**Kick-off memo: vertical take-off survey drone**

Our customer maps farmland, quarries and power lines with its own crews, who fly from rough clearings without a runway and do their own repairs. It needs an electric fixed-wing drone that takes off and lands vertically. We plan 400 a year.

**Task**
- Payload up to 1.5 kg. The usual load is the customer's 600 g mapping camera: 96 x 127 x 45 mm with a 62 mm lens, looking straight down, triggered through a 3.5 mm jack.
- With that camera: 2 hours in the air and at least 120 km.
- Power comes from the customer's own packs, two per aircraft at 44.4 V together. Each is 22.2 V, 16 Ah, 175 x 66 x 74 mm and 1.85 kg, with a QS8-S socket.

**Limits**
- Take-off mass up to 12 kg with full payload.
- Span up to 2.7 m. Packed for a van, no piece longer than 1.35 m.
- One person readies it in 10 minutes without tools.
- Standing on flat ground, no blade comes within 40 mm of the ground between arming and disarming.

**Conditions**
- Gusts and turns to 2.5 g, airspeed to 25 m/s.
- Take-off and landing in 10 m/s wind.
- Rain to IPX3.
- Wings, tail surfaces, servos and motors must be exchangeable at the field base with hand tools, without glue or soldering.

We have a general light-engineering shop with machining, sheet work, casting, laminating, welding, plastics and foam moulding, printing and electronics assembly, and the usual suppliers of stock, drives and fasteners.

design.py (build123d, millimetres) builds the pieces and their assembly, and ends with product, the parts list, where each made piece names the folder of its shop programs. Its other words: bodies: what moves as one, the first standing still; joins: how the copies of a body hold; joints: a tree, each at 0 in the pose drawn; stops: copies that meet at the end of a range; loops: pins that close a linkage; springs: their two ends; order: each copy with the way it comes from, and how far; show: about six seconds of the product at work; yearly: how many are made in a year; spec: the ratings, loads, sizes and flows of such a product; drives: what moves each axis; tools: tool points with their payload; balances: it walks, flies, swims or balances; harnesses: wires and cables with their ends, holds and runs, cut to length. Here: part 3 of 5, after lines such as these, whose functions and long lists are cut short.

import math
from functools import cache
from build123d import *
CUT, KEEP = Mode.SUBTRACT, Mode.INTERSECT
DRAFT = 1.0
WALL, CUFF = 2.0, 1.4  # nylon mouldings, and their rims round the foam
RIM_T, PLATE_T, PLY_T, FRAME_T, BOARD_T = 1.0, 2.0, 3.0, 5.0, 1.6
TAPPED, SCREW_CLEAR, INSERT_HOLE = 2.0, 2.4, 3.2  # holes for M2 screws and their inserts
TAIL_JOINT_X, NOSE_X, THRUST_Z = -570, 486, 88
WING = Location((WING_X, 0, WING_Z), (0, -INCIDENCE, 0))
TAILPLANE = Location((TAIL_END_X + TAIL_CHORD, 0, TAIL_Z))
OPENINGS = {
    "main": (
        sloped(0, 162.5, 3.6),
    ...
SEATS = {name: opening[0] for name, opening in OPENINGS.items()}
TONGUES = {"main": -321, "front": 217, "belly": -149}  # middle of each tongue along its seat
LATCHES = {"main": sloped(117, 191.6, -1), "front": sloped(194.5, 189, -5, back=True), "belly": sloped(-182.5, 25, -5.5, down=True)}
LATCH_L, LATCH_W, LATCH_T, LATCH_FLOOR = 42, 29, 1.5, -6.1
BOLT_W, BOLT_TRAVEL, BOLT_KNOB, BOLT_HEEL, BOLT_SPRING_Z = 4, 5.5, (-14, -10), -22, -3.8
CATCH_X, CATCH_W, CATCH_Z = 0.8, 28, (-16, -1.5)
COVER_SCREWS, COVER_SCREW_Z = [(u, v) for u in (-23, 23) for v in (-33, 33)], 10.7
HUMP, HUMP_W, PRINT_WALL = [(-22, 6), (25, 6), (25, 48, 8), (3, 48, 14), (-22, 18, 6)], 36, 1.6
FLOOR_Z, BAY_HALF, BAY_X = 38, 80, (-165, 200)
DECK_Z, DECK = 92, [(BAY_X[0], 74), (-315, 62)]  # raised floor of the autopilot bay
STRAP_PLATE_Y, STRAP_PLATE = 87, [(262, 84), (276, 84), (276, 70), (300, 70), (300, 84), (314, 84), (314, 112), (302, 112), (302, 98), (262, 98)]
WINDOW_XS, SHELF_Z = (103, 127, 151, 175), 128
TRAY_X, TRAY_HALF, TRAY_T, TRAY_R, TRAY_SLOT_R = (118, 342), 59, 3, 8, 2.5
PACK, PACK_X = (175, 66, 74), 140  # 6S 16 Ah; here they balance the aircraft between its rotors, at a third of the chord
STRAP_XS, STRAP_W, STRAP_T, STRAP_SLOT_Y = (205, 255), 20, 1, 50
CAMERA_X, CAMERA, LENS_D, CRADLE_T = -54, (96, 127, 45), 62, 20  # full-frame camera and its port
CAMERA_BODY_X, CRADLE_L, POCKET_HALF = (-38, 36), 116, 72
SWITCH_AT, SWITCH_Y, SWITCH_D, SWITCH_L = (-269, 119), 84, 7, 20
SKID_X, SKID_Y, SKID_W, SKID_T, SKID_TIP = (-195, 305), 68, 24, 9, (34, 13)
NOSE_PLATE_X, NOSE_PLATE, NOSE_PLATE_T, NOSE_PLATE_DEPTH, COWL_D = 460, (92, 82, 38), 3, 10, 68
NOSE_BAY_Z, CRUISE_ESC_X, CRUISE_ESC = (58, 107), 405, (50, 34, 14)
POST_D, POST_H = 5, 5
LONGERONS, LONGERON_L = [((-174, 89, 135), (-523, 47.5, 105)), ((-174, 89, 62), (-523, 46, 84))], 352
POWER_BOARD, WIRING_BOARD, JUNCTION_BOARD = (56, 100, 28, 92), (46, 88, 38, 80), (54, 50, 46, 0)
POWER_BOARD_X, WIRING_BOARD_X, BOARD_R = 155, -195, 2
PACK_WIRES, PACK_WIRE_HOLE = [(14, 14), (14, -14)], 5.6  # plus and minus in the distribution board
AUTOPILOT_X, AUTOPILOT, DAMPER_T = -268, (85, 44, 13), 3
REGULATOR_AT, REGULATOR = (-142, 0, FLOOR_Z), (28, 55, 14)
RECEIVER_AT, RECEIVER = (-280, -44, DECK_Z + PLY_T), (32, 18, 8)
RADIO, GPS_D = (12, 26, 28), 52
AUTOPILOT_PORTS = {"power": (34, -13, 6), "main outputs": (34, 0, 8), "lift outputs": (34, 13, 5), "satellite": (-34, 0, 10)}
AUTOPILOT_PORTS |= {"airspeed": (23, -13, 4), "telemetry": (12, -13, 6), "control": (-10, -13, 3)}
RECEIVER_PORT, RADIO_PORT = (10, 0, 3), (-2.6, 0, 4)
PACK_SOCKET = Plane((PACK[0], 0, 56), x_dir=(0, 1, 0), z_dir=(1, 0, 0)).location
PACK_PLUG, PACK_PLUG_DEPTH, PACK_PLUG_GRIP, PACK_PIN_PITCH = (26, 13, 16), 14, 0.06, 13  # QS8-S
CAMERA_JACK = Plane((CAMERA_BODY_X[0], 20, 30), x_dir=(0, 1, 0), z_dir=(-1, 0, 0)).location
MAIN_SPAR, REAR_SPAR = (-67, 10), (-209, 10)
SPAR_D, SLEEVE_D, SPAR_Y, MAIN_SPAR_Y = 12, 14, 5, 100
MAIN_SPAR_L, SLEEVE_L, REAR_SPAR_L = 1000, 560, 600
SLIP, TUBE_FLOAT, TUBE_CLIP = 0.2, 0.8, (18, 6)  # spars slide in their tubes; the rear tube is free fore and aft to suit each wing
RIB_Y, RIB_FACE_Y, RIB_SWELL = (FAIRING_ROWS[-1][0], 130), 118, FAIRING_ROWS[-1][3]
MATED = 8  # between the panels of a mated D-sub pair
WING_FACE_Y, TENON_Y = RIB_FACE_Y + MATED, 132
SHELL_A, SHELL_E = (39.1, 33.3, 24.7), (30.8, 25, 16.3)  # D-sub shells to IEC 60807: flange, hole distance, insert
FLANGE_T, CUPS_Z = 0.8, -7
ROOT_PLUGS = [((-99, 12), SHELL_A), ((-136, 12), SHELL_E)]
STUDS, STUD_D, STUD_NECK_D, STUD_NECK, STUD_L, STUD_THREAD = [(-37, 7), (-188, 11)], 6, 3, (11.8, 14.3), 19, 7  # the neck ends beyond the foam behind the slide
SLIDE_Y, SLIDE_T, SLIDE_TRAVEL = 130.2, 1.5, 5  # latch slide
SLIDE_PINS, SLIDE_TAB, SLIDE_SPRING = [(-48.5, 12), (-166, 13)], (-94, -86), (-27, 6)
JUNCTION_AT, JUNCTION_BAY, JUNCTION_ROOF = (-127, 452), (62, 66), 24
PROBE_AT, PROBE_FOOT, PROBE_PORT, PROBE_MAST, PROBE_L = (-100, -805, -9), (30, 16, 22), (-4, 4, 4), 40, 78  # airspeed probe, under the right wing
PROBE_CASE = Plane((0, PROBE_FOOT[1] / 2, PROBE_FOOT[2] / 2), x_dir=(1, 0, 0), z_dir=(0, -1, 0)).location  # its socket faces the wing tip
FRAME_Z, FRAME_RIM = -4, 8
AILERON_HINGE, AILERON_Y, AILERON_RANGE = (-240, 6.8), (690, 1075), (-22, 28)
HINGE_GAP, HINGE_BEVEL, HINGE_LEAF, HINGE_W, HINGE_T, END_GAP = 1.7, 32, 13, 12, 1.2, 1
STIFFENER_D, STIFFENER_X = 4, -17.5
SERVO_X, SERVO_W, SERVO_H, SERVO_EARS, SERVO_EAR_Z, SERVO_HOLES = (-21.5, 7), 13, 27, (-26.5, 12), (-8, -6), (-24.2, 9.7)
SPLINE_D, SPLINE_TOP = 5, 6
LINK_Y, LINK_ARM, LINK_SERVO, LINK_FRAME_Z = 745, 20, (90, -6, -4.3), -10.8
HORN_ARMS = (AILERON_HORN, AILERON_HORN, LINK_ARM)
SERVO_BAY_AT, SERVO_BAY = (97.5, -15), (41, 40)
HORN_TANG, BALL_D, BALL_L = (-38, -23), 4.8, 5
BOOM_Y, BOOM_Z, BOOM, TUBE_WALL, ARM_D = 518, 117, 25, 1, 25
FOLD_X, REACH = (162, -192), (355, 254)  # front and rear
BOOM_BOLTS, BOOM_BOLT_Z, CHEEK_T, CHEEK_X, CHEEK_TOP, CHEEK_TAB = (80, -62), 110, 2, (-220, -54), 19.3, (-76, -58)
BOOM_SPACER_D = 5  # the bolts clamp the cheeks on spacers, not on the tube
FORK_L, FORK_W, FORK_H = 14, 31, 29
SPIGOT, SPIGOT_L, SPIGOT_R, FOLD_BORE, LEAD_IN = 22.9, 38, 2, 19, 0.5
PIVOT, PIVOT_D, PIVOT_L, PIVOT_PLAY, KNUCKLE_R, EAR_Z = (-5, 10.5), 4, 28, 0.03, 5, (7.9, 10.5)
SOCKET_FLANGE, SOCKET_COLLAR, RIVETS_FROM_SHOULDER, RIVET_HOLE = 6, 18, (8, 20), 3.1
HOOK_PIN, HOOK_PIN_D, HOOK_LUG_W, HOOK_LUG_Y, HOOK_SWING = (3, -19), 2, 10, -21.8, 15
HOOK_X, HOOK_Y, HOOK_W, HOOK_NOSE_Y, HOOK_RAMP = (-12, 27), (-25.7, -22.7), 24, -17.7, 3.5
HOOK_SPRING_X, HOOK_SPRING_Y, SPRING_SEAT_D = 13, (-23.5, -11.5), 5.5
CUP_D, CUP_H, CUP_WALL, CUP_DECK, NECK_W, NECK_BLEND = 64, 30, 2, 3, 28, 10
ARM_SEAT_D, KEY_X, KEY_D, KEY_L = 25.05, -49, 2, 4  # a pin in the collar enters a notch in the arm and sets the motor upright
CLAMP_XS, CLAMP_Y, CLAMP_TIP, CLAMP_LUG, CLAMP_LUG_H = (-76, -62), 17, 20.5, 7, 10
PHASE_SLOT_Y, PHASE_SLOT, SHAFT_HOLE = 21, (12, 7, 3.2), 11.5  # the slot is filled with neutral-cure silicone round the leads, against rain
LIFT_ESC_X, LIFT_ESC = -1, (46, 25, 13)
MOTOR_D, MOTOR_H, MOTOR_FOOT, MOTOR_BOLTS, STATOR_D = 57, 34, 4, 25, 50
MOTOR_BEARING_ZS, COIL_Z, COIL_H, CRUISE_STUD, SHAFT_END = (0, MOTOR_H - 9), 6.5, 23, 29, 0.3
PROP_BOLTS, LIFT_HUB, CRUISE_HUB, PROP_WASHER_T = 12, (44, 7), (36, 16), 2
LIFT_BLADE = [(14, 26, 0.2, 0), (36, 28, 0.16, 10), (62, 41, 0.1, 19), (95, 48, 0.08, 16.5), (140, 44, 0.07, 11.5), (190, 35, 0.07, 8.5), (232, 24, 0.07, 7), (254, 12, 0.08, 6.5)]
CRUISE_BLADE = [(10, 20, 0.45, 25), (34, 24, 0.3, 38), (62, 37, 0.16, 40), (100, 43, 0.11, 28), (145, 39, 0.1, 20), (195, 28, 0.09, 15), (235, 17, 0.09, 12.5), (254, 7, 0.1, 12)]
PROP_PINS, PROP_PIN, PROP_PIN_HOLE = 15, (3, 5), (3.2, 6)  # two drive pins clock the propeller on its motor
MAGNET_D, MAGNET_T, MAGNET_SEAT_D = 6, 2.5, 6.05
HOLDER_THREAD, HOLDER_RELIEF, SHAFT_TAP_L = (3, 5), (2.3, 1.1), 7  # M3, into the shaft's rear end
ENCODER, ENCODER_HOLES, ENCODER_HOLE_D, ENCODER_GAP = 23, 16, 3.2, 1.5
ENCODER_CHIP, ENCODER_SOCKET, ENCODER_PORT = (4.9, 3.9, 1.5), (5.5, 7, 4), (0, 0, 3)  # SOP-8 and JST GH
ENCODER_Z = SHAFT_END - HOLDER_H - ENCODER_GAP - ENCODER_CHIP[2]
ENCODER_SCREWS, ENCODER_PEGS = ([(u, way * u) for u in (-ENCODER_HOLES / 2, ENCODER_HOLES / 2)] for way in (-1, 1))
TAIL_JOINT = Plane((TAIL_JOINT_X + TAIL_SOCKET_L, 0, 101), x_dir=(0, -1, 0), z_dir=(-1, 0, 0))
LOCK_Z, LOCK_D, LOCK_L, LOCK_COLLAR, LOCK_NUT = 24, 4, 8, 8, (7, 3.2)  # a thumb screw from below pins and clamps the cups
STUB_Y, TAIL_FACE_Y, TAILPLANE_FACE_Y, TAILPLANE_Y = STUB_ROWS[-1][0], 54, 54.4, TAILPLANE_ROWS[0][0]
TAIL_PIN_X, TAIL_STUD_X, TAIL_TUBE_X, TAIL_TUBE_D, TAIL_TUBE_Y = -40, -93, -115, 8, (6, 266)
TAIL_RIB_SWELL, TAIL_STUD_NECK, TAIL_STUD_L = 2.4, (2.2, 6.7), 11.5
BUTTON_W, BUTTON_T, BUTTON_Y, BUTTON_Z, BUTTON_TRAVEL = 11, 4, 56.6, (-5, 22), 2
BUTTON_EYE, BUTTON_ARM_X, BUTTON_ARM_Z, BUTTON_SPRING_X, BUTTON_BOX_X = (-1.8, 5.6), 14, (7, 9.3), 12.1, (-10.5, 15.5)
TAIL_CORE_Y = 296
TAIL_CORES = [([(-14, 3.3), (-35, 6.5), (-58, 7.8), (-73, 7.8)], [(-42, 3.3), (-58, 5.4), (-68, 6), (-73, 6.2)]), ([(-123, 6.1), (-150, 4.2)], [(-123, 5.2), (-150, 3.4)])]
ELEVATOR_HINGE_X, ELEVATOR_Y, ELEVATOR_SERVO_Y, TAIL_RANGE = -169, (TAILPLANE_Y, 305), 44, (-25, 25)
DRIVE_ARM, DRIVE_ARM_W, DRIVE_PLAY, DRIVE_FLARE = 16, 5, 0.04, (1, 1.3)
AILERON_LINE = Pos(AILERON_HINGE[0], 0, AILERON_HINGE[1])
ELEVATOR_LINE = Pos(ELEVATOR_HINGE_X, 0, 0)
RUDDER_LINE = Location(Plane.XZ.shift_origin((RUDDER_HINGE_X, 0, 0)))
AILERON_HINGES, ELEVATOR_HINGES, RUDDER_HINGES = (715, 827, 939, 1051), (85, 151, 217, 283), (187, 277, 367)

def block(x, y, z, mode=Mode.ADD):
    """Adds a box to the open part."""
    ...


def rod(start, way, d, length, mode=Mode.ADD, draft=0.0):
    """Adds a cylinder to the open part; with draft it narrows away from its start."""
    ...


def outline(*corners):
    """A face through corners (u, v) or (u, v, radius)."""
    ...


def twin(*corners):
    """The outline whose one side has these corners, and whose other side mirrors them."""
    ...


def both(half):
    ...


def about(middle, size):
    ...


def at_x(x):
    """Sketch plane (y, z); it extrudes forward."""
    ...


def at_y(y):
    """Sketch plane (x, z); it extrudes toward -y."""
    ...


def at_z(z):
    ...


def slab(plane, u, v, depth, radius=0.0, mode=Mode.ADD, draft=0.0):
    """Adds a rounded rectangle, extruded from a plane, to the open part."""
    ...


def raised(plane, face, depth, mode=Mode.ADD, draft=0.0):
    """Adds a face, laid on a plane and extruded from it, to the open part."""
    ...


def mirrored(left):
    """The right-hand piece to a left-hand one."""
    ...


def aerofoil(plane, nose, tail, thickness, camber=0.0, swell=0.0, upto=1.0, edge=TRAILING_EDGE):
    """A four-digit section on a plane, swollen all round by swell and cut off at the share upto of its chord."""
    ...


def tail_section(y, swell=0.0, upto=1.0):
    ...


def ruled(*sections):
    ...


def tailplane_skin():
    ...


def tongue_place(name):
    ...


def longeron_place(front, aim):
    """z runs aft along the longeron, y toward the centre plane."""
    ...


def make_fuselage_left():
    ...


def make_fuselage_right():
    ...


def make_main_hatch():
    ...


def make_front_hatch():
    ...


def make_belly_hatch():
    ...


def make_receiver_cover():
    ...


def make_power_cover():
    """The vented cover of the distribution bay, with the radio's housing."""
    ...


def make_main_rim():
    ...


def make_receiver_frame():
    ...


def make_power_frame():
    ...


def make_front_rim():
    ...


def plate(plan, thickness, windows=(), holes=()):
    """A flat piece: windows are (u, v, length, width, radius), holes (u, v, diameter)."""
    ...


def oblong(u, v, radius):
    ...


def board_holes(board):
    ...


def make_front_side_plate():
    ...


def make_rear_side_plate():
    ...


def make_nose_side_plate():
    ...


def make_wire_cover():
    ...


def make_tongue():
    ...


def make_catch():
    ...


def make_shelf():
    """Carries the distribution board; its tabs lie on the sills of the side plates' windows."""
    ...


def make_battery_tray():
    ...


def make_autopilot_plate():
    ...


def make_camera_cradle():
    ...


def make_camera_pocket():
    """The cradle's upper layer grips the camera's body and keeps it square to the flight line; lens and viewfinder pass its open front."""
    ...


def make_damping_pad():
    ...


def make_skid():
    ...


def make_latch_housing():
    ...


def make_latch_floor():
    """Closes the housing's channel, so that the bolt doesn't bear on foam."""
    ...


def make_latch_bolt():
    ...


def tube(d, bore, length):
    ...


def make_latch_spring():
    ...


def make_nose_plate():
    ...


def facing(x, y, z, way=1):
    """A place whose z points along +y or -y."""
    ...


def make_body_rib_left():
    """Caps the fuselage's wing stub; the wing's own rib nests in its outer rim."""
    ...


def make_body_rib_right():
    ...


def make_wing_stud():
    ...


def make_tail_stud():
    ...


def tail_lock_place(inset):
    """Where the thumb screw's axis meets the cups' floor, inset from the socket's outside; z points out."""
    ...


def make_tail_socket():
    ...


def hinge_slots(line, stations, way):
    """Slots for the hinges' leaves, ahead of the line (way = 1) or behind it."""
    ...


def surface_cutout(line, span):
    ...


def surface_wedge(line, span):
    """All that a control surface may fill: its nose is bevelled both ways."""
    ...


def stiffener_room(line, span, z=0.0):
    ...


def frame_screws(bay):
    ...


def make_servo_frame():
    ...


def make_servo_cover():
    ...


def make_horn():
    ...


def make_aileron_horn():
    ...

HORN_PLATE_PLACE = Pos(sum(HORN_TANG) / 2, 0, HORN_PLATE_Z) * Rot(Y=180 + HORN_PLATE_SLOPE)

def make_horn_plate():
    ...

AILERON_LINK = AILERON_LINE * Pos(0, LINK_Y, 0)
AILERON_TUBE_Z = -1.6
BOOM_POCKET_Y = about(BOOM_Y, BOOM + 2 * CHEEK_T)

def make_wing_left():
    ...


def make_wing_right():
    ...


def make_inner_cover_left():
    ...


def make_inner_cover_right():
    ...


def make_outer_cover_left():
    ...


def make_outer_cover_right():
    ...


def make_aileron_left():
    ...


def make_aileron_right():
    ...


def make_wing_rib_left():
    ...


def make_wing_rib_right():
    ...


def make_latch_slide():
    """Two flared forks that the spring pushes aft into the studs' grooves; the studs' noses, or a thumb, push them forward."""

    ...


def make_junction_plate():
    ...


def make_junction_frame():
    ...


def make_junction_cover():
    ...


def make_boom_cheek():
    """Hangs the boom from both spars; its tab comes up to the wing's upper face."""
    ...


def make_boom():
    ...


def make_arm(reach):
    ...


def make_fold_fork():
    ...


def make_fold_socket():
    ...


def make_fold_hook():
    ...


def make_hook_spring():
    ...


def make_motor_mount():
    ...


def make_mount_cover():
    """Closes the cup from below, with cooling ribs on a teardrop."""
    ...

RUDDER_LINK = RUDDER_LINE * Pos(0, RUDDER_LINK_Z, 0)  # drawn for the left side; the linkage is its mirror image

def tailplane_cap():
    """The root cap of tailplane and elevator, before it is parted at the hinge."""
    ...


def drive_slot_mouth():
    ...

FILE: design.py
def make_elevator_cap():
    """The coupling: a flared mouth leads the servo's arm into a snug slot."""
    with BuildPart() as part:
        add(tailplane_cap())
        add(surface_wedge(ELEVATOR_LINE * Pos(0, TAILPLANE_FACE_Y) * Rot(Z=DRAFT), (-5, 15)), mode=KEEP)
        web = TAILPLANE_FACE_Y, TAILPLANE_FACE_Y + WALL
        block((ELEVATOR_HINGE_X - DRIVE_ARM - 0.3, ELEVATOR_HINGE_X), web, about(0, DRIVE_ARM_W + DRIVE_PLAY), CUT)
        add(drive_slot_mouth(), mode=CUT)
        rod((ELEVATOR_HINGE_X, web[0], 0), (0, 1, 0), 7.3, WALL, CUT)
    return part.part


def tail_tenon(start):
    return ruled(tail_section(start, -CUFF - 0.1, 0.92), tail_section(TAILPLANE_Y, -CUFF, 0.92))


def tail_tube_room():
    return Solid.make_cylinder(TAIL_TUBE_D / 2, TAIL_TUBE_Y[1] - TAIL_TUBE_Y[0], Plane((TAIL_TUBE_X, TAIL_TUBE_Y[0], 0), z_dir=(0, 1, 0)))


def tailplane_cores():
    """The hollows, and the room for the stud's head, all open toward the root."""
    cores = [ruled(*((at_y(y) * twin(*side)).outer_wire() for y, side in zip((TAILPLANE_FACE_Y, TAIL_CORE_Y), ends))) for ends in TAIL_CORES]
    return [*cores, Solid.make_cylinder(STUD_D / 2 + 0.5, TAIL_STUD_L + 1, Plane((TAIL_STUD_X, TAILPLANE_FACE_Y, 0), z_dir=(0, 1, 0)))]


def make_tailplane():
    with BuildPart() as part:
        add(tailplane_skin())
        add(tail_tenon(TAILPLANE_FACE_Y + WALL))
        add(surface_cutout(ELEVATOR_LINE, (0, ELEVATOR_Y[1])), mode=CUT)
        block([TAIL_STUD_X + x for x in BUTTON_BOX_X], (TAILPLANE_FACE_Y, TAILPLANE_Y), both(15), CUT)
        add([*hinge_slots(ELEVATOR_LINE, ELEVATOR_HINGES, 1), tail_tube_room(), *tailplane_cores()], mode=CUT)
    return part.part


ELEVATOR_FOAM_Y = TAILPLANE_FACE_Y + WALL + 2.6, ELEVATOR_Y[1]


def make_elevator():
    with BuildPart() as part:
        add(tailplane_skin())
        add(tail_tenon(ELEVATOR_FOAM_Y[0]))
        add(surface_wedge(ELEVATOR_LINE, (0, ELEVATOR_Y[1])), mode=KEEP)
        add([*hinge_slots(ELEVATOR_LINE, ELEVATOR_HINGES, -1), stiffener_room(ELEVATOR_LINE, ELEVATOR_FOAM_Y)], mode=CUT)
    return part.part


# ---------------------------------------------------------------- boards


def bare_board(board, wire_holes=()):
    return plate(oblong(about(0, board[0]), about(0, board[1]), BOARD_R), BOARD_T, holes=[*((*at, 2.2) for at in board_holes(board)), *wire_holes])


def make_power_board():
    return bare_board(POWER_BOARD, [(*at, PACK_WIRE_HOLE) for at in PACK_WIRES])


def make_wiring_board():
    return bare_board(WIRING_BOARD)


def make_junction_board():
    return bare_board(JUNCTION_BOARD)


# ---------------------------------------------------------------- bought units


def make_motor_base():
    with BuildPart() as part:
        with BuildSketch():
            Circle(MOTOR_D / 2 - 1)
            with PolarLocations(PHASE_SLOT_Y, 4, 45):
                RectangleRounded(9, 17, 4, mode=CUT)  # air and phase leads
            with PolarLocations(MOTOR_BOLTS / 2, 4):
                Circle(1.5, mode=CUT)
        extrude(amount=MOTOR_FOOT)
        rod((0, 0, 0), (0, 0, 1), 20, MOTOR_H - 4)  # bearing tube
        rod((0, 0, 0), (0, 0, 1), 12, MOTOR_H, CUT)
        for z in MOTOR_BEARING_ZS:
            rod((0, 0, z), (0, 0, 1), 15, 5, CUT)
    return part.part


def make_motor_bearing():
    return tube(15, 6.05, 5)  # 696 ZZ


def make_motor_stator():
    with BuildPart() as part, Locations((0, 0, COIL_Z + COIL_H / 2)):
        Cylinder(STATOR_D / 2, 15)
        Cylinder(STATOR_D / 2 - 1, COIL_H)  # the coils stand out above and below the stack
        Cylinder(10, MOTOR_H, mode=CUT)
        with PolarLocations(21, 12):
            Box(15, 2, MOTOR_H, mode=CUT)
    return part.part


def motor_bell(stud_d, stud_l, holes):
    with BuildPart() as part:
        rod((0, 0, MOTOR_FOOT + 0.5), (0, 0, 1), MOTOR_D, MOTOR_H - MOTOR_FOOT - 2)
        chamfer(part.edges().group_by(Axis.Z)[-1], 1.5)
        rod((0, 0, 0), (0, 0, 1), STATOR_D + 0.8, MOTOR_H - 3.5, CUT)
        with BuildSketch(at_z(MOTOR_H - 4)), PolarLocations(18.5, 6, 30):
            RectangleRounded(10, 11, 3)
        extrude(amount=4, mode=CUT)
        with BuildSketch(at_z(MOTOR_H - 4.5)), PolarLocations(MOTOR_D / 2, 12, 15):  # fan notches in the rim
            Rectangle(4.5, 7)
        extrude(amount=4, mode=CUT)
        rod((0, 0, MOTOR_H - 3.5), (0, 0, 1), 22, 3.5)  # propeller seat
        rod((0, 0, SHAFT_END), (0, 0, 1), 6, MOTOR_H - 1)
        rod((0, 0, MOTOR_H), (0, 0, 1), stud_d, stud_l)
        chamfer(part.edges().group_by(Axis.Z)[-1], 0.5)
        for x in holes:
            rod((x, 0, MOTOR_H), (0, 0, -1), 3, 3.5, CUT)
    return part.part


def make_lift_bell():
    return motor_bell(4, LIFT_HUB[1] + 1, both(PROP_BOLTS / 2))


def make_cruise_bell():
    with BuildPart() as part:
        add(motor_bell(8, CRUISE_STUD, ()))
        for y in both(PROP_PINS / 2):
            rod((0, y, MOTOR_H), (0, 0, 1), *PROP_PIN)
        chamfer(part.edges().filter_by(GeomType.CIRCLE).filter_by_position(Axis.Z, *about(MOTOR_H + PROP_PIN[1], 1)), LEAD_IN)
        rod((0, 0, SHAFT_END), (0, 0, 1), HOLDER_THREAD[0], SHAFT_TAP_L, CUT)
    return part.part


def make_encoder_magnet():
    with BuildPart() as part:
        rod((0, 0, 0), (0, 0, 1), MAGNET_D, MAGNET_T)
        chamfer(part.edges().filter_by(GeomType.CIRCLE), 0.3)
    return part.part


def make_encoder():
    """The board stands on z = 0, with its chip beneath and its socket above."""
    length, width, height = ENCODER_CHIP
    holes = [(u, v, ENCODER_HOLE_D) for u, v in ENCODER_SCREWS + ENCODER_PEGS]
    with BuildPart() as part:
        add(plate(oblong(about(0, ENCODER), about(0, ENCODER), BOARD_R), BOARD_T, holes=holes))
        block(about(0, length), about(0, width), (-height, 0))
        with Locations((0, 0, BOARD_T)):
            add(case(ENCODER_SOCKET, [ENCODER_PORT], 0.5))
    return part.part


def propeller(blade, hub, holes):
    """Two blades that pull toward +z when they turn counter-clockwise about it."""
    d, height = hub
    sections = []
    for r, chord, thickness, angle in blade:
        plane = Plane((r, 0, height / 2 - 0.5), x_dir=Vector(0, 1, 0).rotate(Axis.X, angle), z_dir=(1, 0, 0))
        sections.append(aerofoil(plane, 0.45 * chord, -0.55 * chord, thickness, 0.035, edge=0.6))
    with BuildPart() as part:
        rod((0, 0, 0), (0, 0, 1), d, height)
        with PolarLocations(0, 2):
            add(Solid.make_loft(sections))
        for x, bore in holes:
            rod((x, 0, 0), (0, 0, 1), bore, height, CUT)
    return part.part


LIFT_PROP_HOLES = [(0, 4.05), (-PROP_BOLTS / 2, 3.2), (PROP_BOLTS / 2, 3.2)]


@cache
def make_lift_prop_ccw():
    return propeller(LIFT_BLADE, LIFT_HUB, LIFT_PROP_HOLES)


def make_lift_prop_cw():
    return mirrored(make_lift_prop_ccw())


def make_cruise_prop():
    with BuildPart() as part:
        add(propeller(CRUISE_BLADE, CRUISE_HUB, [(0, 8.1)]))
        for x in both(PROP_PINS / 2):
            rod((x, 0, 0), (0, 0, 1), *PROP_PIN_HOLE, CUT)
    return part.part


def make_prop_washer():
    with BuildPart() as part:
        rod((0, 0, 0), (0, 0, 1), 22, PROP_WASHER_T)
        chamfer(part.edges().group_by(Axis.Z)[-1], 0.5)
        for x, bore in LIFT_PROP_HOLES:
            rod((x, 0, 0), (0, 0, 1), bore, PROP_WASHER_T, CUT)
    return part.part


def case(size, ports=(), radius=2.0):
    """The housing of a bought unit, standing on z = 0."""
    with BuildPart() as part:
        slab(Plane.XY, about(0, size[0]), about(0, size[1]), size[2], radius)
        chamfer(part.edges().group_by(Axis.Z)[-1], radius / 3)
        for u, v, pins in ports:
            slab(at_z(size[2]), about(u, 4.5), about(v, 1.25 * pins + 1.6), -3.2, mode=CUT)  # JST GH
    return part.part


def make_controller(size):
    with BuildPart() as part:
        add(case(size))
        with Locations((0, 0, size[2])), GridLocations(0, 3.5, 1, 5):
            Box(size[0] - 22, 1.8, 4, mode=CUT)  # heat sink
    return part.part


def make_pack():
    with BuildPart() as part:
        block((0, PACK[0]), about(0, PACK[1]), (0, PACK[2]))
        fillet(part.edges(), 4)
        slab(Plane(PACK_SOCKET), about(0, PACK_PLUG[0] - 2), about(0, PACK_PLUG[1] - 2), -PACK_PLUG_DEPTH, 3, CUT)
    return part.part


def make_pack_plug():
    width, height, length = PACK_PLUG
    with BuildPart() as part:
        slab(Plane.XY, about(0, width), about(0, height), length, 4)
        slab(Plane.XY, about(0, width - 2), about(0, height - 2 + PACK_PLUG_GRIP), -PACK_PLUG_DEPTH, 3)  # its sprung contacts grip
        chamfer(part.edges().group_by(Axis.Z)[0], LEAD_IN)
    return part.part


def make_airspeed_probe():
    """The sensor lies in the foot; the mast holds the pitot-static tube out in the free stream."""
    d, (length, width, height) = 6, PROBE_FOOT
    with BuildPart() as part:
        rod((-10, 0, -PROBE_MAST), (1, 0, 0), d, PROBE_L + 10)
        fillet(part.edges().filter_by(GeomType.CIRCLE), 2)
        rod((PROBE_L, 0, -PROBE_MAST), (-1, 0, 0), 1.5, 15, CUT)
        rod((PROBE_L - 25, -d, -PROBE_MAST), (0, 1, 0), 1, 2 * d, CUT)  # static ports
        slab(Plane.XY, both(7), both(2), -PROBE_MAST, 1.8)
        add(PROBE_CASE * case((length, height, width), [PROBE_PORT]))
    return part.part


def make_board_insert():
    with BuildPart() as part:
        rod((0, 0, 0), (0, 0, 1), INSERT_HOLE + 0.08, PLY_T)
        rod((0, 0, 0), (0, 0, -1), POST_D, 0.5)
        rod((0, 0, PLY_T), (0, 0, -1), TAPPED, PLY_T + 1, CUT)
    return part.part


def make_thumb_screw():
    with BuildPart() as part:
        rod((0, 0, LOCK_COLLAR), (0, 0, 1), 14, 5)
        chamfer(part.edges().filter_by(GeomType.CIRCLE), LEAD_IN)
        rod((0, 0, 0), (0, 0, 1), LOCK_COLLAR, LOCK_COLLAR)
        rod((0, 0, 0), (0, 0, -1), LOCK_D, LOCK_L)
        chamfer(part.edges().group_by(Axis.Z)[0], LEAD_IN)
    return part.part


def make_strap():
    """Round both packs, down through the tray's slots and across beneath it."""
    half, top, slot, t = PACK[1], PACK[2], STRAP_SLOT_Y, STRAP_T

    def loop(grow):
        side = [(slot + grow, -TRAY_T - t - grow), (slot + grow, -grow), (half + grow, -grow, 4 + grow), (half + grow, top + grow, 4 + grow)]
        return outline(*side, *((-u, *rest) for u, *rest in reversed(side)))

    with BuildPart() as part:
        with BuildSketch(at_x(-STRAP_W / 2)):
            add(loop(t))
            add(loop(0), mode=CUT)
        extrude(amount=STRAP_W)
    return part.part


def make_pack_pad():
    return plate(oblong(both(12), both(TRAY_HALF - 2), 3), STRAP_T)


def make_camera():
    length, width, height = CAMERA
    with BuildPart() as part:
        slab(Plane.XY, CAMERA_BODY_X, about(0, width), height, 8)
        slab(at_z(5), (0, length / 2 + 10), both(20), height, 8)  # viewfinder
        slab(at_z(height), (-32, 16), (-26, 50), 2, 2)  # screen
        rod((0, 0, 0), (0, 0, -1), LENS_D, 34)
        rod((0, 0, -34), (0, 0, 1), LENS_D - 14, 3, CUT)
        rod(CAMERA_JACK.position, (1, 0, 0), 3.6, 14.5, CUT)  # 3.5 jack for the shutter
    return part.part


def make_gps():
    with BuildPart() as part:
        rod((0, 0, 0), (0, 0, 1), GPS_D, 15)
        fillet(part.edges().group_by(Axis.Z)[-1], 5)
    return part.part


def make_safety_switch():
    with BuildPart() as part:
        rod((0, 0, 0), (0, 0, -1), SWITCH_D, SWITCH_L)
        rod((0, 0, 0), (0, 0, 1), SWITCH_D - 2, 1.5)
    return part.part


def d_sub(shell, plug):
    """A solder-cup D-sub on its panel at z = 0; the plug's shroud goes over the socket's insert."""
    flange, holes, insert = shell

    def dee(grow):
        half, high = insert / 2 + grow, 3.95 + grow
        return outline((-half, high, 2), (half, high, 2), (half - 1.3, -high, 2), (1.3 - half, -high, 2))

    with BuildPart() as part:
        add(plate(oblong(about(0, flange), both(6.25), 1), FLANGE_T, holes=[(u, 0, 3.1) for u in both(holes / 2)]))
        slab(Plane.XY, about(0, insert + 2.8), both(5.3), -4, 2)
        slab(at_z(-4), about(0, insert - 2), both(2.5), CUPS_Z + 4, 1)
        raised(at_z(FLANGE_T), dee(0.7 if plug else 0), 6)
        if plug:
            raised(at_z(FLANGE_T + 0.4), dee(0.25), 6, CUT)
    return part.part


def make_servo_case():
    with BuildPart() as part:
        slab(Plane.XY, SERVO_X, about(0, SERVO_W), -SERVO_H, 1)
        slab(at_z(SERVO_EAR_Z[0]), SERVO_EARS, about(0, SERVO_W), SERVO_EAR_Z[1] - SERVO_EAR_Z[0], 1)
        rod((0, 0, 0), (0, 0, 1), 11, 2.5)
        rod((0, 0, -6), (0, 0, 1), SPLINE_D + 0.06, 10, CUT)
        for x in SERVO_HOLES:
            rod((x, 0, 0), (0, 0, -1), SCREW_CLEAR, 10, CUT)
    return part.part


def make_servo_shaft():
    with BuildPart() as part:
        rod((0, 0, -5.9), (0, 0, 1), SPLINE_D, SPLINE_TOP + 5.9)
        rod((0, 0, SPLINE_TOP), (0, 0, -1), 2, 6, CUT)
    return part.part


def servo_arm(top, reach, hole):
    """A splined hub and an arm along x whose upper face is at top."""
    with BuildPart() as part:
        rod((0, 0, 3), (0, 0, 1), 7, top - 3)
        slab(at_z(top), (0, reach), about(0, DRIVE_ARM_W), -PLATE_T, 2)
        rod((0, 0, 0), (0, 0, 1), SPLINE_D, SPLINE_TOP, CUT)
        rod((0, 0, 0), (0, 0, 1), 2.2, top, CUT)
        rod((0, 0, SPLINE_TOP + 1), (0, 0, 1), 4.2, top, CUT)
        rod((hole, 0, 0), (0, 0, 1), 2.1, top, CUT)
    return part.part


def make_link_arm():
    return servo_arm(PLATE_T / 2 - LINK_SERVO[1], LINK_ARM + 3, LINK_ARM)


def make_drive_arm():
    return servo_arm(TAILPLANE_FACE_Y + WALL - ELEVATOR_SERVO_Y, DRIVE_ARM, DRIVE_ARM - 3)


def make_link_ball():
    with BuildPart() as part:
        Sphere(BALL_D / 2)
        Cylinder(1.6, BALL_L)
        Cylinder(1.05, BALL_L, mode=CUT)
    return part.part


PUSHROD_L = math.hypot(LINK_SERVO[0], LINK_SERVO[2])


def make_pushrod():
    with BuildPart() as part:
        rod((0, 0, 0), (1, 0, 0), 2, PUSHROD_L)
        for x, way in ((0, 1), (PUSHROD_L, -1)):
            rod((x + 3.2 * way, 0, 0), (way, 0, 0), 3.6, 13)
            with Locations((x, 0, 0)):
                Cylinder(3.8, 2.4)
                Sphere(BALL_D / 2 + 0.04, mode=CUT)
    return part.part


def hinge_leaf(way):
    """One leaf of a pinned nylon hinge: the forward one has the outer knuckles and the pin."""
    half = HINGE_W / 2
    with BuildPart() as part:
        block((0, way * HINGE_LEAF), both(half), about(0, HINGE_T))
        rod((0, -half, 0), (0, 1, 0), 3, HINGE_W)
        if way > 0:
            block(both(HINGE_GAP), both(2.6), both(2), CUT)
            rod((0, -half, 0), (0, 1, 0), 1.2, HINGE_W)
        else:
            for y in (2.5, -half):
                block(both(HINGE_GAP), (y, y + half - 2.5), both(2), CUT)
            rod((0, -half, 0), (0, 1, 0), 1.3, HINGE_W, CUT)
    return part.part


def hexagon(z, across, depth, mode=Mode.ADD):
    with BuildSketch(at_z(z)) as sketch:
        RegularPolygon(across / 2, 6, major_radius=False)
    extrude(sketch.sketch, amount=depth, mode=mode)


def make_cap_screw(d, length):
    head, key = {2: (3.8, 1.5), 2.5: (4.5, 2), 3: (5.5, 2.5)}[d]  # ISO 4762
    with BuildPart() as part:
        rod((0, 0, 0), (0, 0, 1), head, d)
        chamfer(part.edges().group_by(Axis.Z)[-1], d / 10)
        rod((0, 0, 0), (0, 0, -1), d, length)
        hexagon(d, key, -0.55 * d, CUT)
    return part.part


def make_countersunk_screw(d, length):
    head, key, depth = {2: (4.5, 1.3, 0.9), 3: (6.7, 2, 1.3)}[d]
    with BuildPart() as part:  # ISO 10642
        rod((0, 0, 0), (0, 0, -1), head, (head - d) / 2, draft=45)
        rod((0, 0, 0), (0, 0, -1), d, length)
        hexagon(0, key, -depth, CUT)
    return part.part


def make_tapping_screw(d, length):
    with BuildPart() as part:
        rod((0, 0, 0), (0, 0, 1), 1.9 * d, 0.83 * d)
        fillet(part.edges().group_by(Axis.Z)[-1], 0.35 * d)
        rod((0, 0, 0), (0, 0, -1), d, length - 0.8 * d)
        rod((0, 0, 0.8 * d - length), (0, 0, -1), d, 0.8 * d, draft=27)
        with Locations((0, 0, 0.83 * d)):
            Box(d, 0.25 * d, 0.8 * d, mode=CUT)
            Box(0.25 * d, d, 0.8 * d, mode=CUT)
    return part.part


def make_pan_screw(length):
    with BuildPart() as part:  # ISO 7045 M2
        rod((0, 0, 0), (0, 0, 1), 4, 1.6)
        fillet(part.edges().group_by(Axis.Z)[-1], 0.8)
        rod((0, 0, 0), (0, 0, -1), TAPPED, length)
        with Locations((0, 0, 1.6)):
            Box(2, 0.5, 1.8, mode=CUT)
            Box(0.5, 2, 1.8, mode=CUT)
    return part.part


def make_nut(d, across, height, collar=0.0):
    with BuildPart() as part:
        hexagon(0, across, height)
        if collar:
            rod((0, 0, height), (0, 0, 1), 0.94 * across, collar)
        rod((0, 0, 0), (0, 0, 1), d, height + collar, CUT)
    return part.part


def make_dowel(d, length):
    with BuildPart() as part:
        rod((0, 0, 0), (0, 0, 1), d, length)
        chamfer(part.edges().filter_by(GeomType.CIRCLE), d / 10)
    return part.part


def make_rivet():
    d, head, rim_t, crown, bulb, bore, back = 3, 6.3, 0.45, 1.3, 4.3, 1, (FOLD_BORE - ARM_D) / 2 - 0.2
    with BuildPart() as part:
        with BuildSketch(Plane.XZ):
            with BuildLine():
                Polyline((head / 2, rim_t), (head / 2, 0), (d / 2, 0), (d / 2, back))
                Spline((d / 2, back), (bulb / 2, back - 0.4 * d), (0.54 * d, back - d), tangents=((1, 0), (-0.2, -1)))  # swollen by the mandrel
                Polyline((0.54 * d, back - d), (bore, back - d), (bore, crown))
                ThreePointArc((bore, crown), (0.32 * head, rim_t + 0.72 * (crown - rim_t)), (head / 2, rim_t))
            make_face()
        revolve(axis=Axis.Z)
    return part.part


# ---------------------------------------------------------------- places


def opposite(place, turned_over=False):
    """The right-hand place of a piece that is its own mirror image across its y, or, turned over, across its z."""
    plane = Plane(place)
    origin, x, z = (Vector(v.X, -v.Y, v.Z) for v in (plane.origin, plane.x_dir, plane.z_dir))
    return Location(Plane(origin, x_dir=x, z_dir=-z if turned_over else z))


def sides(*places):
    """These places on the left, then the same on the right."""
    return [*places, *map(opposite, places)]


def flat_sides(place, thickness):
    """A flat piece on the left, and turned over on the right."""
    return [place, opposite(place * Pos(0, 0, thickness), True)]


def linked(*places):
    """These places in the linkages of left aileron, right aileron and rudder."""
    return [*sides(*(WING * AILERON_LINK * p for p in places)), *(opposite(RUDDER_LINK * p) for p in places)]


def point(place, x=0.0, y=0.0, z=0.0):
    return [round(v, 3) for v in (place * Pos(x, y, z)).position]


def heading(place, x=0.0, y=0.0, z=0.0):
    return [round(v, 5) for v in (place * Pos(x, y, z)).position - place.position]


OVER = Rot(X=180)
CORNERS = ("front left", "rear left", "front right", "rear right")
HANDS = [fore * side for side in (1, -1) for fore in (1, -1)]  # 1 where a fold's z points up; these rotors turn clockwise
FOLDS = [Location(Plane((x, side * BOOM_Y, BOOM_Z), x_dir=(fore, 0, 0), z_dir=(0, 0, fore * side))) for side in (1, -1) for x, fore in zip(FOLD_X, (1, -1))]
ARMS = [fold * Pos(*PIVOT) * Rot(Z=90) * Pos(-PIVOT[0], -PIVOT[1]) for fold in FOLDS]
MOUNTS = [arm * Pos(reach, 0, 0) * Rot(X=90 - 90 * hand) for arm, reach, hand in zip(ARMS, REACH * 2, HANDS)]
LIFT_MOTORS = [mount * Pos(0, 0, CUP_H / 2) for mount in MOUNTS]
CRUISE_MOTOR = Location(Plane((NOSE_PLATE_X, 0, THRUST_Z), x_dir=(0, 0, 1), z_dir=(1, 0, 0)))
HOLDER_PLACE = CRUISE_MOTOR * Pos(0, 0, SHAFT_END) * OVER
ENCODER_PLACE = CRUISE_MOTOR * Pos(0, 0, ENCODER_Z) * OVER
MOTOR_BASES = [*(motor * Rot(Z=45) for motor in LIFT_MOTORS), CRUISE_MOTOR]
MOTOR_SCREWS = [Rot(Z=angle) * Pos(MOTOR_BOLTS / 2, 0, 0) * OVER for angle in range(0, 360, 90)]
POWER_SOCKETS, SIGNAL_SOCKETS = (sides(WING * facing(x, RIB_FACE_Y, z)) for (x, z), _ in ROOT_PLUGS)
SIGNAL_SOCKETS.append(TAIL_JOINT.location)
POWER_PLUGS, SIGNAL_PLUGS = ([socket * Pos(0, 0, MATED) * Rot(Y=180) for socket in some] for some in (POWER_SOCKETS, SIGNAL_SOCKETS))
CONNECTORS = [*((p, SHELL_A) for p in POWER_SOCKETS + POWER_PLUGS), *((p, SHELL_E) for p in SIGNAL_SOCKETS + SIGNAL_PLUGS)]
STUD_PLACES = sides(*(WING * facing(x, RIB_FACE_Y, z) for x, z in STUDS))
TAIL_STUDS = sides(TAILPLANE * facing(TAIL_STUD_X, TAIL_FACE_Y, 0))
LINKS = linked(Pos())
SERVOS = linked(Plane(LINK_SERVO, x_dir=(-1, 0, 0), z_dir=(0, 1, 0)).location)
SERVOS += sides(TAILPLANE * Plane((ELEVATOR_HINGE_X, ELEVATOR_SERVO_Y, 0), x_dir=(-1, 0, 0), z_dir=(0, 1, 0)).location)
BALL_Y = (PLATE_T + BALL_L) / 2
HORN_BALLS = [linked(facing(0, BALL_Y, -arm))[k] for k, arm in enumerate(HORN_ARMS)]
SERVO_BALLS = linked(facing(LINK_SERVO[0], BALL_Y, LINK_SERVO[2] - LINK_ARM))
BALLS = [ball for pair in zip(HORN_BALLS, SERVO_BALLS) for ball in pair]
SERVO_BAY_PLACE = Pos(*SERVO_BAY_AT, LINK_FRAME_Z - RIM_T)
JUNCTIONS = sides(WING * Pos(*JUNCTION_AT))
BAY_COVERS = [*((p, SERVO_BAY) for p in linked(SERVO_BAY_PLACE)), *((p * Pos(0, 0, FRAME_Z - RIM_T), JUNCTION_BAY) for p in JUNCTIONS)]
TAILPLANES = [TAILPLANE, TAILPLANE * OVER]
HINGES = sides(*(WING * AILERON_LINE * Pos(0, y, 0) for y in AILERON_HINGES))
HINGES += [half * ELEVATOR_LINE * Pos(0, y, 0) for half in TAILPLANES for y in ELEVATOR_HINGES]
HINGES += [RUDDER_LINE * Pos(0, z, 0) for z in RUDDER_HINGES]
POWER_BOARD_PLACE = Pos(POWER_BOARD_X, 0, SHELF_Z + PLY_T + POST_H)
WIRING_BOARD_PLACE = Pos(WIRING_BOARD_X, 0, DECK_Z + PLY_T + POST_H)
JUNCTION_BOARDS = [p * Pos(0, 0, JUNCTION_ROOF - PLY_T - POST_H) * turn for p, turn in zip(JUNCTIONS, (Rot(Y=180), OVER))]  # y runs outboard
BOARDS = [(POWER_BOARD_PLACE, POWER_BOARD), (WIRING_BOARD_PLACE, WIRING_BOARD), *((p, JUNCTION_BOARD) for p in JUNCTION_BOARDS)]
BOARD_POSTS = [place * Pos(u, v) for place, board in BOARDS for u, v in board_holes(board)]
PACK_Z = FLOOR_Z + TRAY_T + STRAP_T
RADIO_PLACE = SEATS["power"].location * Pos(HUMP[1][0] - PRINT_WALL - RADIO[0] / 2, 0, 12 + RADIO[2]) * OVER
AUTOPILOT_PLACE = Pos(AUTOPILOT_X, 0, DECK_Z + PLY_T + DAMPER_T)
CRUISE_ESC_PLACE = Pos(CRUISE_ESC_X, 0, NOSE_BAY_Z[0])
PACKS = sides(Pos(PACK_X, PACK[1] / 2, PACK_Z))
GPS_PLACE = SEATS["receiver"].location * Pos(-6, 0, -OPENINGS["receiver"][4])
SWITCH_PLACE = facing(SWITCH_AT[0], SWITCH_Y, SWITCH_AT[1])
CAMERA_PLACE = Pos(CAMERA_X, 0, FLOOR_Z + CRADLE_T)
PROBE_PLACE = WING * Pos(*PROBE_AT)
LIFT_ESC_PLACES = [mount * Pos(LIFT_ESC_X, 0, -CUP_H / 2) for mount in MOUNTS]
TAIL_LOCK = TAIL_JOINT.location * tail_lock_place(0)
BOLT_SPRINGS = [latch.location * Pos(BOLT_HEEL, 0, BOLT_SPRING_Z) * Rot(Y=-90) for latch in LATCHES.values()]
SLIDE_SPRINGS = sides(WING * Pos(SLIDE_SPRING[0], SLIDE_Y + SLIDE_T / 2, SLIDE_SPRING[1]) * Rot(Y=90))
BUTTON_SPRINGS = sides(TAILPLANE * Pos(TAIL_STUD_X + BUTTON_SPRING_X, BUTTON_Y + BUTTON_T / 2, BUTTON_ARM_Z[0]) * Rot(Y=180))
HOOK_SPRINGS = [arm * facing(HOOK_SPRING_X, HOOK_SPRING_Y[0], 0) for arm in ARMS]


def placed(piece, places):
    return [place * piece for place in places]


def spars(at, y):
    return sides(WING * facing(at[0], y, at[1]))


if __name__ == "__main__":
    fold_rivets = [fold * facing(-FORK_L - step, way * BOOM / 2, 0, way) for fold in FOLDS for way in (1, -1) for step in RIVETS_FROM_SHOULDER]

    arm_rivets = [arm * turn * Pos(SOCKET_COLLAR + step, 0, ARM_D / 2) for arm in ARMS for turn in (Pos(), OVER) for step in RIVETS_FROM_SHOULDER]
    lift_seats = [motor * Pos(0, 0, MOTOR_H) for motor in LIFT_MOTORS]
    cruise_top = CRUISE_MOTOR * Pos(0, 0, MOTOR_H + CRUISE_HUB[1])
    parked = Rot(Z=90)
    pushrods = [Plane(a.position, x_dir=b.position - a.position, z_dir=Plane(a).z_dir) for a, b in zip(HORN_BALLS, SERVO_BALLS)]
    cheeks = [at_y(side * BOOM_Y + y + CHEEK_T / 2).location for side in (1, -1) for y in both((BOOM + CHEEK_T) / 2)]
    boom_bolts = sides(*(facing(x, BOOM_POCKET_Y[1], BOOM_BOLT_Z) for x in BOOM_BOLTS))
    aileron_tubes = sides(WING * AILERON_LINE * facing(STIFFENER_X, AILERON_Y[0], AILERON_TUBE_Z))
    elevator_tubes = [half * ELEVATOR_LINE * facing(STIFFENER_X, ELEVATOR_FOAM_Y[0], 0) for half in TAILPLANES]
    sleeve_half = TAIL_FACE_Y - WALL

    assembly = Compound(children=[
        Pos() * make_fuselage_left(),  # Fuselage left-1
        Pos() * make_fuselage_right(),  # Fuselage right-1
        Pos() * make_main_hatch(),  # Main hatch-1
        Pos() * make_front_hatch(),  # Front hatch-1
        Pos() * make_belly_hatch(),  # Belly hatch-1
        Pos() * make_receiver_cover(),  # Receiver cover-1
        Pos() * make_power_cover(),  # Power cover-1
        SEATS["main"] * make_main_rim(),  # Main rim-1
        *placed(make_front_rim(), flat_sides(SEATS["front"].location, RIM_T)),  # Front rim
        *placed(make_receiver_frame(), [SEATS["receiver"].offset(z) for z in (0, RIM_T)]),  # Receiver frame
        SEATS["power"] * make_power_frame(),  # Power frame-1
        *placed(make_pan_screw(10), [SEATS["power"].location * Pos(u, v, COVER_SCREW_Z) for u, v in COVER_SCREWS]),  # Cover screw
        *placed(make_tongue(), map(tongue_place, TONGUES)),  # Tongue
        *placed(make_latch_housing(), LATCHES.values()),  # Latch housing
        *placed(make_latch_floor(), [latch.offset(LATCH_FLOOR - RIM_T) for latch in LATCHES.values()]),  # Latch floor
        *placed(make_latch_bolt(), LATCHES.values()),  # Latch bolt
        *placed(make_latch_spring(), BOLT_SPRINGS + SLIDE_SPRINGS + BUTTON_SPRINGS),  # Latch spring
        *placed(make_catch(), [latch.location * at_x(CATCH_X).location for latch in LATCHES.values()]),  # Catch
        *placed(make_front_side_plate(), flat_sides(at_y(BAY_HALF + PLATE_T).location, PLATE_T)),  # Front side plate
        *placed(make_rear_side_plate(), flat_sides(at_y(BAY_HALF + PLATE_T).location, PLATE_T)),  # Rear side plate
        *placed(make_nose_side_plate(), flat_sides(at_y(STRAP_PLATE_Y + PLATE_T).location, PLATE_T)),  # Nose side plate
        *placed(make_wire_cover(), flat_sides(at_y(BAY_HALF + RIM_T).location, RIM_T)),  # Wire cover
        *placed(make_skid(), sides(Pos(sum(SKID_X) / 2, SKID_Y, SKID_T))),  # Skid
        *placed(tube(STIFFENER_D, STIFFENER_D - 1, LONGERON_L), sides(*(longeron_place(*ends).location for ends in LONGERONS))),  # Longeron
        Pos(0, 0, SHELF_Z) * make_shelf(),  # Shelf-1
        Pos(0, 0, FLOOR_Z) * make_battery_tray(),  # Battery tray-1
        Pos(0, 0, DECK_Z) * make_autopilot_plate(),  # Autopilot plate-1
        CRUISE_MOTOR * make_nose_plate(),  # Nose plate-1
        TAIL_JOINT * make_tail_socket(),  # Tail socket-1
        WING * make_body_rib_left(),  # Body rib left-1
        WING * make_body_rib_right(),  # Body rib right-1
        *placed(make_wing_stud(), STUD_PLACES),  # Wing stud
        *placed(make_tail_stud(), TAIL_STUDS),  # Tail stud
        *placed(make_nut(3, 5.5, 2.4, 1.6), [stud * Pos(0, 0, -WALL) * OVER for stud in STUD_PLACES + TAIL_STUDS]),  # Stud nut
        spars(MAIN_SPAR, -WING_FACE_Y)[0] * tube(SLEEVE_D + 2 * TUBE_WALL, SLEEVE_D + SLIP, 2 * WING_FACE_Y),  # Main cross tube-1
        spars(REAR_SPAR, -WING_FACE_Y)[0] * tube(SPAR_D + 2 * TUBE_WALL, SPAR_D + SLIP, 2 * WING_FACE_Y),  # Rear cross tube-1
        *placed(tube(TUBE_CLIP[0], SPAR_D + 2 * TUBE_WALL, TUBE_CLIP[1]), spars(REAR_SPAR, BAY_HALF - TUBE_CLIP[1])),  # Tube clip
        *placed(d_sub(SHELL_A, False), POWER_SOCKETS),  # Power socket
        *placed(d_sub(SHELL_A, True), POWER_PLUGS),  # Power plug
        *placed(d_sub(SHELL_E, False), SIGNAL_SOCKETS),  # Signal socket
        *placed(d_sub(SHELL_E, True), SIGNAL_PLUGS),  # Signal plug
        *placed(make_tapping_screw(2.9, 9.5), [p * Pos(u, 0, FLANGE_T) for p, shell in CONNECTORS for u in both(shell[1] / 2)]),  # Connector screw
        POWER_BOARD_PLACE * make_power_board(),  # Power board-1
        WIRING_BOARD_PLACE * make_wiring_board(),  # Wiring board-1
        *placed(make_junction_board(), JUNCTION_BOARDS),  # Junction board
        *placed(tube(POST_D, SCREW_CLEAR, POST_H), [post * Pos(0, 0, -POST_H) for post in BOARD_POSTS]),  # Board post
        *placed(make_board_insert(), [post * Pos(0, 0, -POST_H - PLY_T) for post in BOARD_POSTS]),  # Board insert
        *placed(make_pan_screw(10), [post * Pos(0, 0, BOARD_T) for post in BOARD_POSTS]),  # Board screw
        Pos(AUTOPILOT_X, 0, DECK_Z + PLY_T) * make_damping_pad(),  # Damping pad-1
        AUTOPILOT_PLACE * case(AUTOPILOT, AUTOPILOT_PORTS.values(), 5),  # Autopilot-1
        Pos(*REGULATOR_AT) * case(REGULATOR),  # Regulator-1
        Pos(*RECEIVER_AT) * case(RECEIVER, [RECEIVER_PORT]),  # Control receiver-1
        RADIO_PLACE * case(RADIO, [RADIO_PORT]),  # Telemetry radio-1
        GPS_PLACE * make_gps(),  # Satellite receiver-1
        SWITCH_PLACE * make_safety_switch(),  # Safety switch-1
        *placed(make_pack(), PACKS),  # Battery pack
        *placed(make_pack_plug(), [pack * PACK_SOCKET for pack in PACKS]),  # Pack plug
        *placed(make_strap(), [Pos(x, 0, PACK_Z) for x in STRAP_XS]),  # Battery strap
        *placed(make_pack_pad(), [Pos(PACK_X + x, 0, FLOOR_Z + TRAY_T) for x in (20, PACK[0] - 20)]),  # Pack pad
        Pos(CAMERA_X, 0, FLOOR_Z) * make_camera_cradle(),  # Camera cradle-1
        CAMERA_PLACE * make_camera_pocket(),  # Camera pocket-1
        CAMERA_PLACE * make_camera(),  # Camera-1
        WING * make_wing_left(),  # Wing left-1
        WING * make_wing_right(),  # Wing right-1
        WING * make_inner_cover_left(),  # Inner cover left-1
        WING * make_inner_cover_right(),  # Inner cover right-1
        WING * make_outer_cover_left(),  # Outer cover left-1
        WING * make_outer_cover_right(),  # Outer cover right-1
        PROBE_PLACE * make_airspeed_probe(),  # Airspeed probe-1
        WING * make_aileron_left(),  # Aileron left-1
        WING * make_aileron_right(),  # Aileron right-1
        *placed(tube(STIFFENER_D, STIFFENER_D - 1, AILERON_Y[1] - AILERON_Y[0]), aileron_tubes),  # Aileron tube
        WING * make_wing_rib_left(),  # Wing rib left-1
        WING * make_wing_rib_right(),  # Wing rib right-1
        *placed(make_latch_slide(), flat_sides(WING * at_y(SLIDE_Y + SLIDE_T).location, SLIDE_T)),  # Latch slide
        *placed(tube(SPAR_D, SPAR_D - 2 * TUBE_WALL, MAIN_SPAR_L), spars(MAIN_SPAR, MAIN_SPAR_Y)),  # Main spar
        *placed(tube(SLEEVE_D, SPAR_D + SLIP, SLEEVE_L), spars(MAIN_SPAR, SPAR_Y)),  # Spar sleeve
        *placed(tube(SPAR_D, SPAR_D - 2 * TUBE_WALL, REAR_SPAR_L), spars(REAR_SPAR, SPAR_Y)),  # Rear spar
        *placed(make_junction_plate(), [p * Pos(0, 0, JUNCTION_ROOF - PLY_T) for p in JUNCTIONS]),  # Junction plate
        *placed(make_junction_frame(), [p * Pos(0, 0, FRAME_Z) for p in JUNCTIONS]),  # Junction frame
        *placed(make_junction_cover(), [p * Pos(0, 0, FRAME_Z - RIM_T) for p in JUNCTIONS]),  # Junction cover
        *placed(make_servo_frame(), linked(Pos(*SERVO_BAY_AT, LINK_FRAME_Z))),  # Servo frame
        *placed(make_servo_cover(), flat_sides(WING * AILERON_LINK * SERVO_BAY_PLACE, RIM_T)),  # Servo cover
        flat_sides(RUDDER_LINK * SERVO_BAY_PLACE, RIM_T)[1] * make_servo_cover(),  # Fin servo cover-1
        *placed(make_pan_screw(5), [p * Pos(u, v) * OVER for p, bay in BAY_COVERS for u, v in frame_screws(bay)]),  # Bay screw
        *placed(make_servo_case(), SERVOS),  # Servo case
        *placed(make_servo_shaft(), SERVOS),  # Servo shaft
        *placed(make_link_arm(), linked(Plane(LINK_SERVO, x_dir=(0, 0, -1), z_dir=(0, 1, 0)).location)),  # Link arm
        *placed(make_drive_arm(), SERVOS[3:]),  # Drive arm
        *placed(make_cap_screw(2, 5), [servo * Pos(0, 0, SPLINE_TOP + 1) for servo in SERVOS]),  # Arm screw
        *placed(make_tapping_screw(2.2, 9.5), [servo * Pos(x, 0, SERVO_EAR_Z[1]) for servo in SERVOS[3:] for x in SERVO_HOLES]),  # Servo screw
        *placed(make_aileron_horn(), [link * at_y(PLATE_T / 2).location for link in LINKS[:2]]),  # Aileron horn
        LINKS[2] * at_y(PLATE_T / 2).location * make_horn(),  # Horn-1
        opposite(RUDDER_LINK * HORN_PLATE_PLACE) * make_horn_plate(),  # Horn plate-1
        *placed(make_pushrod(), pushrods),  # Pushrod
        *placed(make_link_ball(), BALLS),  # Link ball
        *placed(make_cap_screw(2, 10), [ball * Pos(0, 0, BALL_L / 2) for ball in BALLS]),  # Link screw
        *placed(make_nut(2, 4, 1.6, 1), [ball * Pos(0, 0, -BALL_L / 2 - PLATE_T) * OVER for ball in BALLS]),  # Link nut
        *placed(hinge_leaf(1), HINGES),  # Hinge leaf
        *placed(hinge_leaf(-1), HINGES),  # Hinge flap
        *placed(make_boom_cheek(), cheeks),  # Boom cheek
        *placed(make_boom(), sides(Pos(0, BOOM_Y, BOOM_Z))),  # Boom
        *placed(tube(BOOM_SPACER_D, 3.2, BOOM), [bolt * Pos(0, 0, -BOOM - CHEEK_T) for bolt in boom_bolts]),  # Boom spacer
        *placed(make_cap_screw(3, 35), boom_bolts),  # Boom bolt
        *placed(make_nut(3, 5.5, 2.4, 1.6), [bolt * Pos(0, 0, -BOOM - 2 * CHEEK_T) * OVER for bolt in boom_bolts]),  # Boom nut
        *placed(make_fold_fork(), FOLDS),  # Fold fork
        *placed(make_dowel(PIVOT_D, PIVOT_L), [fold * Pos(*PIVOT, -PIVOT_L / 2) for fold in FOLDS]),  # Pivot pin
        *placed(tube(9, 4.3, 0.5), [fold * Pos(*PIVOT, EAR_Z[1]) for fold in FOLDS]),  # Wave washer
        *placed(make_fold_socket(), ARMS),  # Fold socket
        *placed(make_fold_hook(), ARMS),  # Fold hook
        *placed(make_dowel(HOOK_PIN_D, HOOK_W), [arm * Pos(*HOOK_PIN, -HOOK_W / 2) for arm in ARMS]),  # Hook pin
        *placed(make_hook_spring(), HOOK_SPRINGS),  # Hook spring
        *placed(make_arm(REACH[0]), ARMS[0::2]),  # Front arm
        *placed(make_arm(REACH[1]), ARMS[1::2]),  # Rear arm
        *placed(make_rivet(), fold_rivets + arm_rivets),  # Rivet
        *placed(make_motor_mount(), MOUNTS),  # Motor mount
        *placed(make_dowel(KEY_D, KEY_L), [m * Pos(KEY_X, 0, -CUP_H / 2) for m in MOUNTS]),  # Key pin
        *placed(make_cap_screw(2.5, 10), [m * Pos(x, y, CLAMP_LUG_H / 2) for m in MOUNTS for x in CLAMP_XS for y in both(CLAMP_Y)]),  # Clamp screw
        *placed(make_mount_cover(), [m * Pos(0, 0, -CUP_H / 2) for m in MOUNTS]),  # Mount cover
